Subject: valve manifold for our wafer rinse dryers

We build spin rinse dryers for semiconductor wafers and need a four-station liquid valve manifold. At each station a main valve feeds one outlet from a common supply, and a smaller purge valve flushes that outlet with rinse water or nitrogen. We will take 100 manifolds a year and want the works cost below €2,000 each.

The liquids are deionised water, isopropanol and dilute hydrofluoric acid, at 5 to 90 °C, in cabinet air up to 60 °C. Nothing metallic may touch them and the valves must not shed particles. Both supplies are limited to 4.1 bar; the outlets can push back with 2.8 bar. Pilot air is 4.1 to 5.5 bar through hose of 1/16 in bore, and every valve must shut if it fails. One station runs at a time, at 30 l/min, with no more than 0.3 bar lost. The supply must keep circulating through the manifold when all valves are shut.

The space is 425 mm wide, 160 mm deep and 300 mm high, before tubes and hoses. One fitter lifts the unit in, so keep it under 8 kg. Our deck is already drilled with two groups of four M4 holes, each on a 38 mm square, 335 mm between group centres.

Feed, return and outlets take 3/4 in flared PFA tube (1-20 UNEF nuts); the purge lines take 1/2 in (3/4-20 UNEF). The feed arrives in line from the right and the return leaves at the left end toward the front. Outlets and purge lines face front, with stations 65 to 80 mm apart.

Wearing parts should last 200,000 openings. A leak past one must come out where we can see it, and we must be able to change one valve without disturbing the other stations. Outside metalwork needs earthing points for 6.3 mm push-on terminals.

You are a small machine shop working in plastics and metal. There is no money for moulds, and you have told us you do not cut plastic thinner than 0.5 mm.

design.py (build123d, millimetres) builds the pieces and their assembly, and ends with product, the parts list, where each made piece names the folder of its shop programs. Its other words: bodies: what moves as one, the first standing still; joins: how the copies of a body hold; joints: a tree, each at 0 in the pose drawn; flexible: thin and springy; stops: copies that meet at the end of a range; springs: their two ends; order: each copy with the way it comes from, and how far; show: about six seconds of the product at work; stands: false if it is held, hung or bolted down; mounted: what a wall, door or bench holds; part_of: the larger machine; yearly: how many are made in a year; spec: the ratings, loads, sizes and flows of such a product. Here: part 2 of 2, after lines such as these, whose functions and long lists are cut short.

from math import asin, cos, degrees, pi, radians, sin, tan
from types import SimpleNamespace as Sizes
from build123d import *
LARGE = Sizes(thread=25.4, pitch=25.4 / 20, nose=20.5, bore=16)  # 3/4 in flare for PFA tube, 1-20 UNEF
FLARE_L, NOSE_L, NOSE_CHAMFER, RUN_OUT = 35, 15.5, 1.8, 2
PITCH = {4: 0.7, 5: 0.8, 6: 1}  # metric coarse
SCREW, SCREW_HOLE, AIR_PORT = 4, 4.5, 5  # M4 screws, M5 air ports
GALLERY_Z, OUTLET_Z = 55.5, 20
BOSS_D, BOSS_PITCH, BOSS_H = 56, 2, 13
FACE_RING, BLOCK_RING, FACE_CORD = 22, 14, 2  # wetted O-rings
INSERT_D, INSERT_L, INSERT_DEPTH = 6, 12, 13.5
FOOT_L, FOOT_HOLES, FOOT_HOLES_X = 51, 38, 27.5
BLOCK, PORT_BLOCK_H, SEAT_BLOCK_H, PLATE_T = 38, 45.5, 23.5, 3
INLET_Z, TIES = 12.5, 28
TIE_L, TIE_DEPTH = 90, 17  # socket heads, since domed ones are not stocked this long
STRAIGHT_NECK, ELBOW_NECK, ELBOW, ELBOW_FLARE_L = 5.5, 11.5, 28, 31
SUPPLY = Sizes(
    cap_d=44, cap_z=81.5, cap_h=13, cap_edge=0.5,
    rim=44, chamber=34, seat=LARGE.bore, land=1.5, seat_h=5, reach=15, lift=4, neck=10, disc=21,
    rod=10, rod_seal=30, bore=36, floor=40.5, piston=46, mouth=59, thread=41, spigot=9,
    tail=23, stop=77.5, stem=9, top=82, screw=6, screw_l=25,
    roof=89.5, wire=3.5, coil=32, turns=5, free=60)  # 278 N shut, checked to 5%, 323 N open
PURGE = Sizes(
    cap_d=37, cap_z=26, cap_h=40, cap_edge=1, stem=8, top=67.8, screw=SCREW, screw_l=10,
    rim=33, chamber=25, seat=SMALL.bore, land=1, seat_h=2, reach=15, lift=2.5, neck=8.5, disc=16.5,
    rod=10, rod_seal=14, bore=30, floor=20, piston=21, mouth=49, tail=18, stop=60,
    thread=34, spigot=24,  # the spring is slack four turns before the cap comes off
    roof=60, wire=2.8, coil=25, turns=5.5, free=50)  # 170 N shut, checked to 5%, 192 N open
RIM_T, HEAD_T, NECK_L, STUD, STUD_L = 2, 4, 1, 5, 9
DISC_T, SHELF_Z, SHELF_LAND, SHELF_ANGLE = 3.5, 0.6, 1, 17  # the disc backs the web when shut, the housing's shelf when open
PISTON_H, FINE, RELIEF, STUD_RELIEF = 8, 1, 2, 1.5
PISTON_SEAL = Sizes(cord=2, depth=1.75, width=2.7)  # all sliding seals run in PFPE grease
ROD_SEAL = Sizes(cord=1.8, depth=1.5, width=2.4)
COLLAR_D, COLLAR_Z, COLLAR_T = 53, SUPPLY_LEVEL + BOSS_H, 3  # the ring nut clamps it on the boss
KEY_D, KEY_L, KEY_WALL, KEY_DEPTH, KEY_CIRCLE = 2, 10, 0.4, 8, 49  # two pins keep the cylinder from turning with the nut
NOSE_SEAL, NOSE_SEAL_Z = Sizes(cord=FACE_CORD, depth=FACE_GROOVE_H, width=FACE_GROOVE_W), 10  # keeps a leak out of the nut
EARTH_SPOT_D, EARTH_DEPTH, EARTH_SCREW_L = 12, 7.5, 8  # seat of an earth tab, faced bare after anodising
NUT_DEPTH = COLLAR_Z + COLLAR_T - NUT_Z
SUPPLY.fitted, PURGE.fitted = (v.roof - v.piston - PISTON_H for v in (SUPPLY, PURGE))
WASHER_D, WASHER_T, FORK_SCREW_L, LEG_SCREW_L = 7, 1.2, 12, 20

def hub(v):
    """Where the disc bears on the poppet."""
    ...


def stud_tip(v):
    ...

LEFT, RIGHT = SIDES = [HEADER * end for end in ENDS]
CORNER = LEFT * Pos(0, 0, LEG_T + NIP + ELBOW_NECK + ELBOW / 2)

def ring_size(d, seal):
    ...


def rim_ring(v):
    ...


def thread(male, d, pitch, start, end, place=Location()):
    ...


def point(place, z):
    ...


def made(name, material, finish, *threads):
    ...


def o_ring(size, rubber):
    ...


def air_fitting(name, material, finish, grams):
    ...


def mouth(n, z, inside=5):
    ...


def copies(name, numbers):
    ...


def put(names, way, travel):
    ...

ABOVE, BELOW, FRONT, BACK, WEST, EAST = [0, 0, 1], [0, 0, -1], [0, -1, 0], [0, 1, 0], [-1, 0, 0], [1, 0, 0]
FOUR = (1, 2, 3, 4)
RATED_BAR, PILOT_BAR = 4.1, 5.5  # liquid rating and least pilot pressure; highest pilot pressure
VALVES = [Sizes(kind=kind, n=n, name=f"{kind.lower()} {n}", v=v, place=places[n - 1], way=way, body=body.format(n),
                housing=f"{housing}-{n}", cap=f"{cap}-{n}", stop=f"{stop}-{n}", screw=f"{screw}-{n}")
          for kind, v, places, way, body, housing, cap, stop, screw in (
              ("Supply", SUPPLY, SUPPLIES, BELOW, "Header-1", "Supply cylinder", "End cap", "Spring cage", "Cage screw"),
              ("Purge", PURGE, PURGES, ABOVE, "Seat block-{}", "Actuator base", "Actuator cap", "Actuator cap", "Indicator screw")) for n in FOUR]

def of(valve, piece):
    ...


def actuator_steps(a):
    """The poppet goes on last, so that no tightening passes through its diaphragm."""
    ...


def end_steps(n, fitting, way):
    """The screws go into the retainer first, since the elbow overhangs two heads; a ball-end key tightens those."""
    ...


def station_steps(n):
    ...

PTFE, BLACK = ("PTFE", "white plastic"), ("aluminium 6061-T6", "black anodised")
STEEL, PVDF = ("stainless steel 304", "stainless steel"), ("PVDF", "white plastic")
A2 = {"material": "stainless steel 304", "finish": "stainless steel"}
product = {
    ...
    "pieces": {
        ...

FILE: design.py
        **made("Ring nut", *BLACK, thread(False, BOSS_D, BOSS_PITCH, 0, NUT_DEPTH - COLLAR_T)),
        **made("Lock pin", *PVDF), **made("Lock spring", *STEEL), **made("Spring cage", *BLACK),
        **{name: entry for a in VALVES[::4] for name, entry in {
            **made(f"{a.kind} poppet", *PTFE, thread(False, STUD, PITCH[STUD], hub(a.v), stud_tip(a.v) - 1.5 * PITCH[STUD])),
            **made(f"{a.kind} piston", *PVDF, thread(True, STUD, PITCH[STUD], hub(a.v) + DISC_T - STUD_RELIEF, stud_tip(a.v))),
            **made(f"{a.kind} disc", *PVDF), **made(f"{a.kind} spring", *STEEL),
            **made(a.housing[:-2], *BLACK, thread(True, a.v.thread, FINE, a.v.cap_z + RELIEF, a.v.cap_z + a.v.spigot)),
            **made(a.cap[:-2], *BLACK, thread(False, a.v.thread, FINE, 0, a.v.spigot - 1))}.items()},
        "Face seal": o_ring((FACE_RING, FACE_CORD), "FFKM"),
        "Block seal": o_ring((BLOCK_RING, FACE_CORD), "FFKM"),
        **{f"{a.kind} rim seal": o_ring(rim_ring(a.v), "FFKM") for a in VALVES},
        "Nose seal": o_ring(ring_size(SUPPLY.rim, NOSE_SEAL), "FKM"),
        "Stem seal": o_ring((PURGE.stem, ROD_SEAL.cord), "FKM"),
        **{f"{a.kind} rod seal": o_ring(ring_size(a.v.rod, ROD_SEAL), "FKM") for a in VALVES},
        **{f"{a.kind} piston seal": o_ring(ring_size(a.v.bore, PISTON_SEAL), "FKM") for a in VALVES},
        "Fork screw": {"bought": f"ISO4762 M4x{FORK_SCREW_L}", **A2},
        "Leg screw": {"bought": f"ISO4762 M4x{LEG_SCREW_L}", **A2},
        "Tie screw": {"bought": f"ISO4762 M4x{TIE_L}", **A2, "finish": "blackened steel"},
        "Earth screw": {"bought": f"ISO4762 M4x{EARTH_SCREW_L}", **A2},
        **{a.screw[:-2]: {"bought": f"ISO7045 M{a.v.screw}x{a.v.screw_l}", **A2} for a in VALVES},
        "Key pin": {"bought": f"slotted spring pin ISO 8752 {KEY_D} x {KEY_L}, stainless", **A2, "grams": 0.15, "flexible": True},
        "Spring washer": {"bought": "spring lock washer M4, DIN 7980, square section, 4.1 x 7 x 1.2", **A2, "grams": 0.2},
        "Tie washer": {"bought": "stack of 12 disc springs 10 x 4.2 x 0.5, 0.75 high, in series, 230 N",
                       "material": "stainless spring steel 301", "finish": "blackened steel", "grams": 3.1},
        "Insert": {"bought": f"screw-in threaded bush, M4 inside, M6 outside, {INSERT_L} long", **A2, "grams": 1.2,
                   "threads": [thread(True, INSERT_D, PITCH[INSERT_D], 0, -INSERT_L), thread(False, SCREW, PITCH[SCREW], 0, -INSERT_L)]},
        "Earth tab": {"bought": "twin quick-connect tab 6.3 x 0.8, for M4", "material": "brass", "finish": "nickel", "grams": 1.3},
        "Air barb": air_fitting("hose barb fitting M5, hose 1.6 mm, straight, nickel-plated brass", "brass", "nickel", 2.8),
        "Air elbow": air_fitting("elbow hose barb fitting M5, hose 1.6 mm, nylon", "PA6", "white plastic", 0.6),
        "Leak barb": air_fitting("hose barb fitting M5, hose 1.6 mm, straight, PVDF", "PVDF", "white plastic", 0.6),
        "Port plug": air_fitting("screw plug M5, slotted hexagon head, nickel-plated brass", "brass", "nickel", 2.8)},
    "joins": [[pin, f"Supply cylinder-{n}", "press"] for n in FOUR for pin in copies("Key pin", (2 * n - 1, 2 * n))],
    # Only a poppet's head and neck move with the piston; its rim stays clamped in the frame
    "bodies": {"frame": ["Header-1"],
               **{a.name: [of(a, piece) for piece in ("piston", "disc", "poppet", "rod seal", "piston seal")]
                  + [a.screw] + [f"Spring washer-{a.n + 24}"] * (a.v is PURGE) for a in VALVES}},
    "joints": [{"name": a.name, "type": "slide", "on": "frame", "moves": a.name, "at": point(a.place, a.v.piston), "axis": a.way,
                "range": [0, a.v.lift]} for a in VALVES],
    "stops": [{"joint": a.name, "at": lift, "between": pair} for a in VALVES
              for lift, pair in ((0, [of(a, "poppet"), a.body]), (a.v.lift, [of(a, "piston"), a.stop]))],
    # Like a bellows, a poppet flexes from body to body; its web pushes back with about 10 N at full lift
    "springs": [{"copy": of(a, piece), "from": ["frame", point(a.place, fixed)], "to": [a.name, point(a.place, moving)]} for a in VALVES
                for piece, fixed, moving in (("spring", a.v.roof, a.v.piston + PISTON_H), ("poppet", RIM_T, -a.v.reach))],
    # Threaded pieces are screwed home along their moves
    "order": [
        *[actuator_steps(a) for a in VALVES],
        {"put": ["Header-1"]}, put(copies("Insert", range(1, 17)), FRONT, 15), put(copies("Nut rod", FOUR), BACK, 60),
        *[put(copies(name, FOUR), BELOW, 40) for name in ("Supply rim seal", "Lock spring", "Lock pin")],
        *[put(f"@supply {n}", BELOW, 60) for n in FOUR], put(copies("Ring nut", FOUR), BELOW, 100),
        put(copies("Air barb", range(5, 13)), BACK, 20), put(copies("Port plug", range(5, 9)), WEST, 10),
        put(copies("Leak barb", FOUR), BACK, 20), put(copies("Earth tab", range(11, 15)), FRONT, 20),
        put(copies("Spring washer", range(29, 33)), FRONT, 30), put(copies("Earth screw", FOUR), FRONT, 40),
        *end_steps(1, "Elbow fitting-1", WEST), *end_steps(2, "Straight fitting-1", EAST),
        *[step for n in FOUR for step in station_steps(n)]],
    "show": [{"move": move, "seconds": 0.5} for n in FOUR
             for move in ({f"supply {n}": SUPPLY.lift}, {f"supply {n}": 0, f"purge {n}": PURGE.lift}, {f"purge {n}": 0})],
    "spec": {
        # Every wet room holds 4.1 bar; the valves shut on that with up to 2.8 bar at the outlet. Liquid to 90 C, the air round it to 60
        "size": [382, 143.5, 268], "grams": 6500, "bar": RATED_BAR, "range_c": [5, 90], "meets": ["deionised water", "IPA", "dilute HF", "N2"],
        "wetted": ["Header-1", "Elbow fitting-1", "Straight fitting-1", *copies("Face seal", range(1, 7)),
                   *[f"{name}-{n}" for name in ("Port block", "Seat block", "Block seal") for n in FOUR],
                   *[of(a, piece) for a in VALVES for piece in ("poppet", "rim seal")]],
        "mates": [["Elbow fitting-1", "3/4 in flare, 1-20 UNEF"], ["Straight fitting-1", "3/4 in flare, 1-20 UNEF"],
                  *[[f"Port block-{n}", "3/4 in flare, 1-20 UNEF", mouth(n, OUTLET_Z, 0), FRONT] for n in FOUR],
                  *[[f"Seat block-{n}", "1/2 in flare, 3/4-20 UNEF", mouth(n, PORT_BLOCK_H + INLET_Z, 0), FRONT] for n in FOUR],
                  ["Leg-1", f"holes {FOOT_HOLES}"], ["Leg-2", f"holes {FOOT_HOLES}"]],
        "loads": [{"in": copy, "bar": RATED_BAR} for copy in ("Header-1", "Port block-1", "Seat block-1")]
                 + [{"in": copy, "bar": PILOT_BAR} for copy in ("Supply cylinder-1", "Actuator base-1")],
        "work": [{"drive": a.name, "by": "fluid", "out": a.name, "travel": a.v.lift, "rated": round(RATED_BAR / 10 * pi / 4 * (a.v.bore ** 2 - a.v.rod ** 2))} for a in VALVES],
        "flows": [{"of": "water", "bar": RATED_BAR, "in": point(RIGHT, FLARE_L) if a.v is SUPPLY else mouth(a.n, PORT_BLOCK_H + INLET_Z),
                   "out": mouth(a.n, OUTLET_Z), "open": {a.name: a.v.lift}, "shut": {a.name: 0}} for a in VALVES]
                 + [{"of": "water", "bar": RATED_BAR, "in": point(RIGHT, FLARE_L), "out": point(CORNER * Rot(0, 90, 0), ELBOW_FLARE_L), "bore": LARGE.bore}]},
}
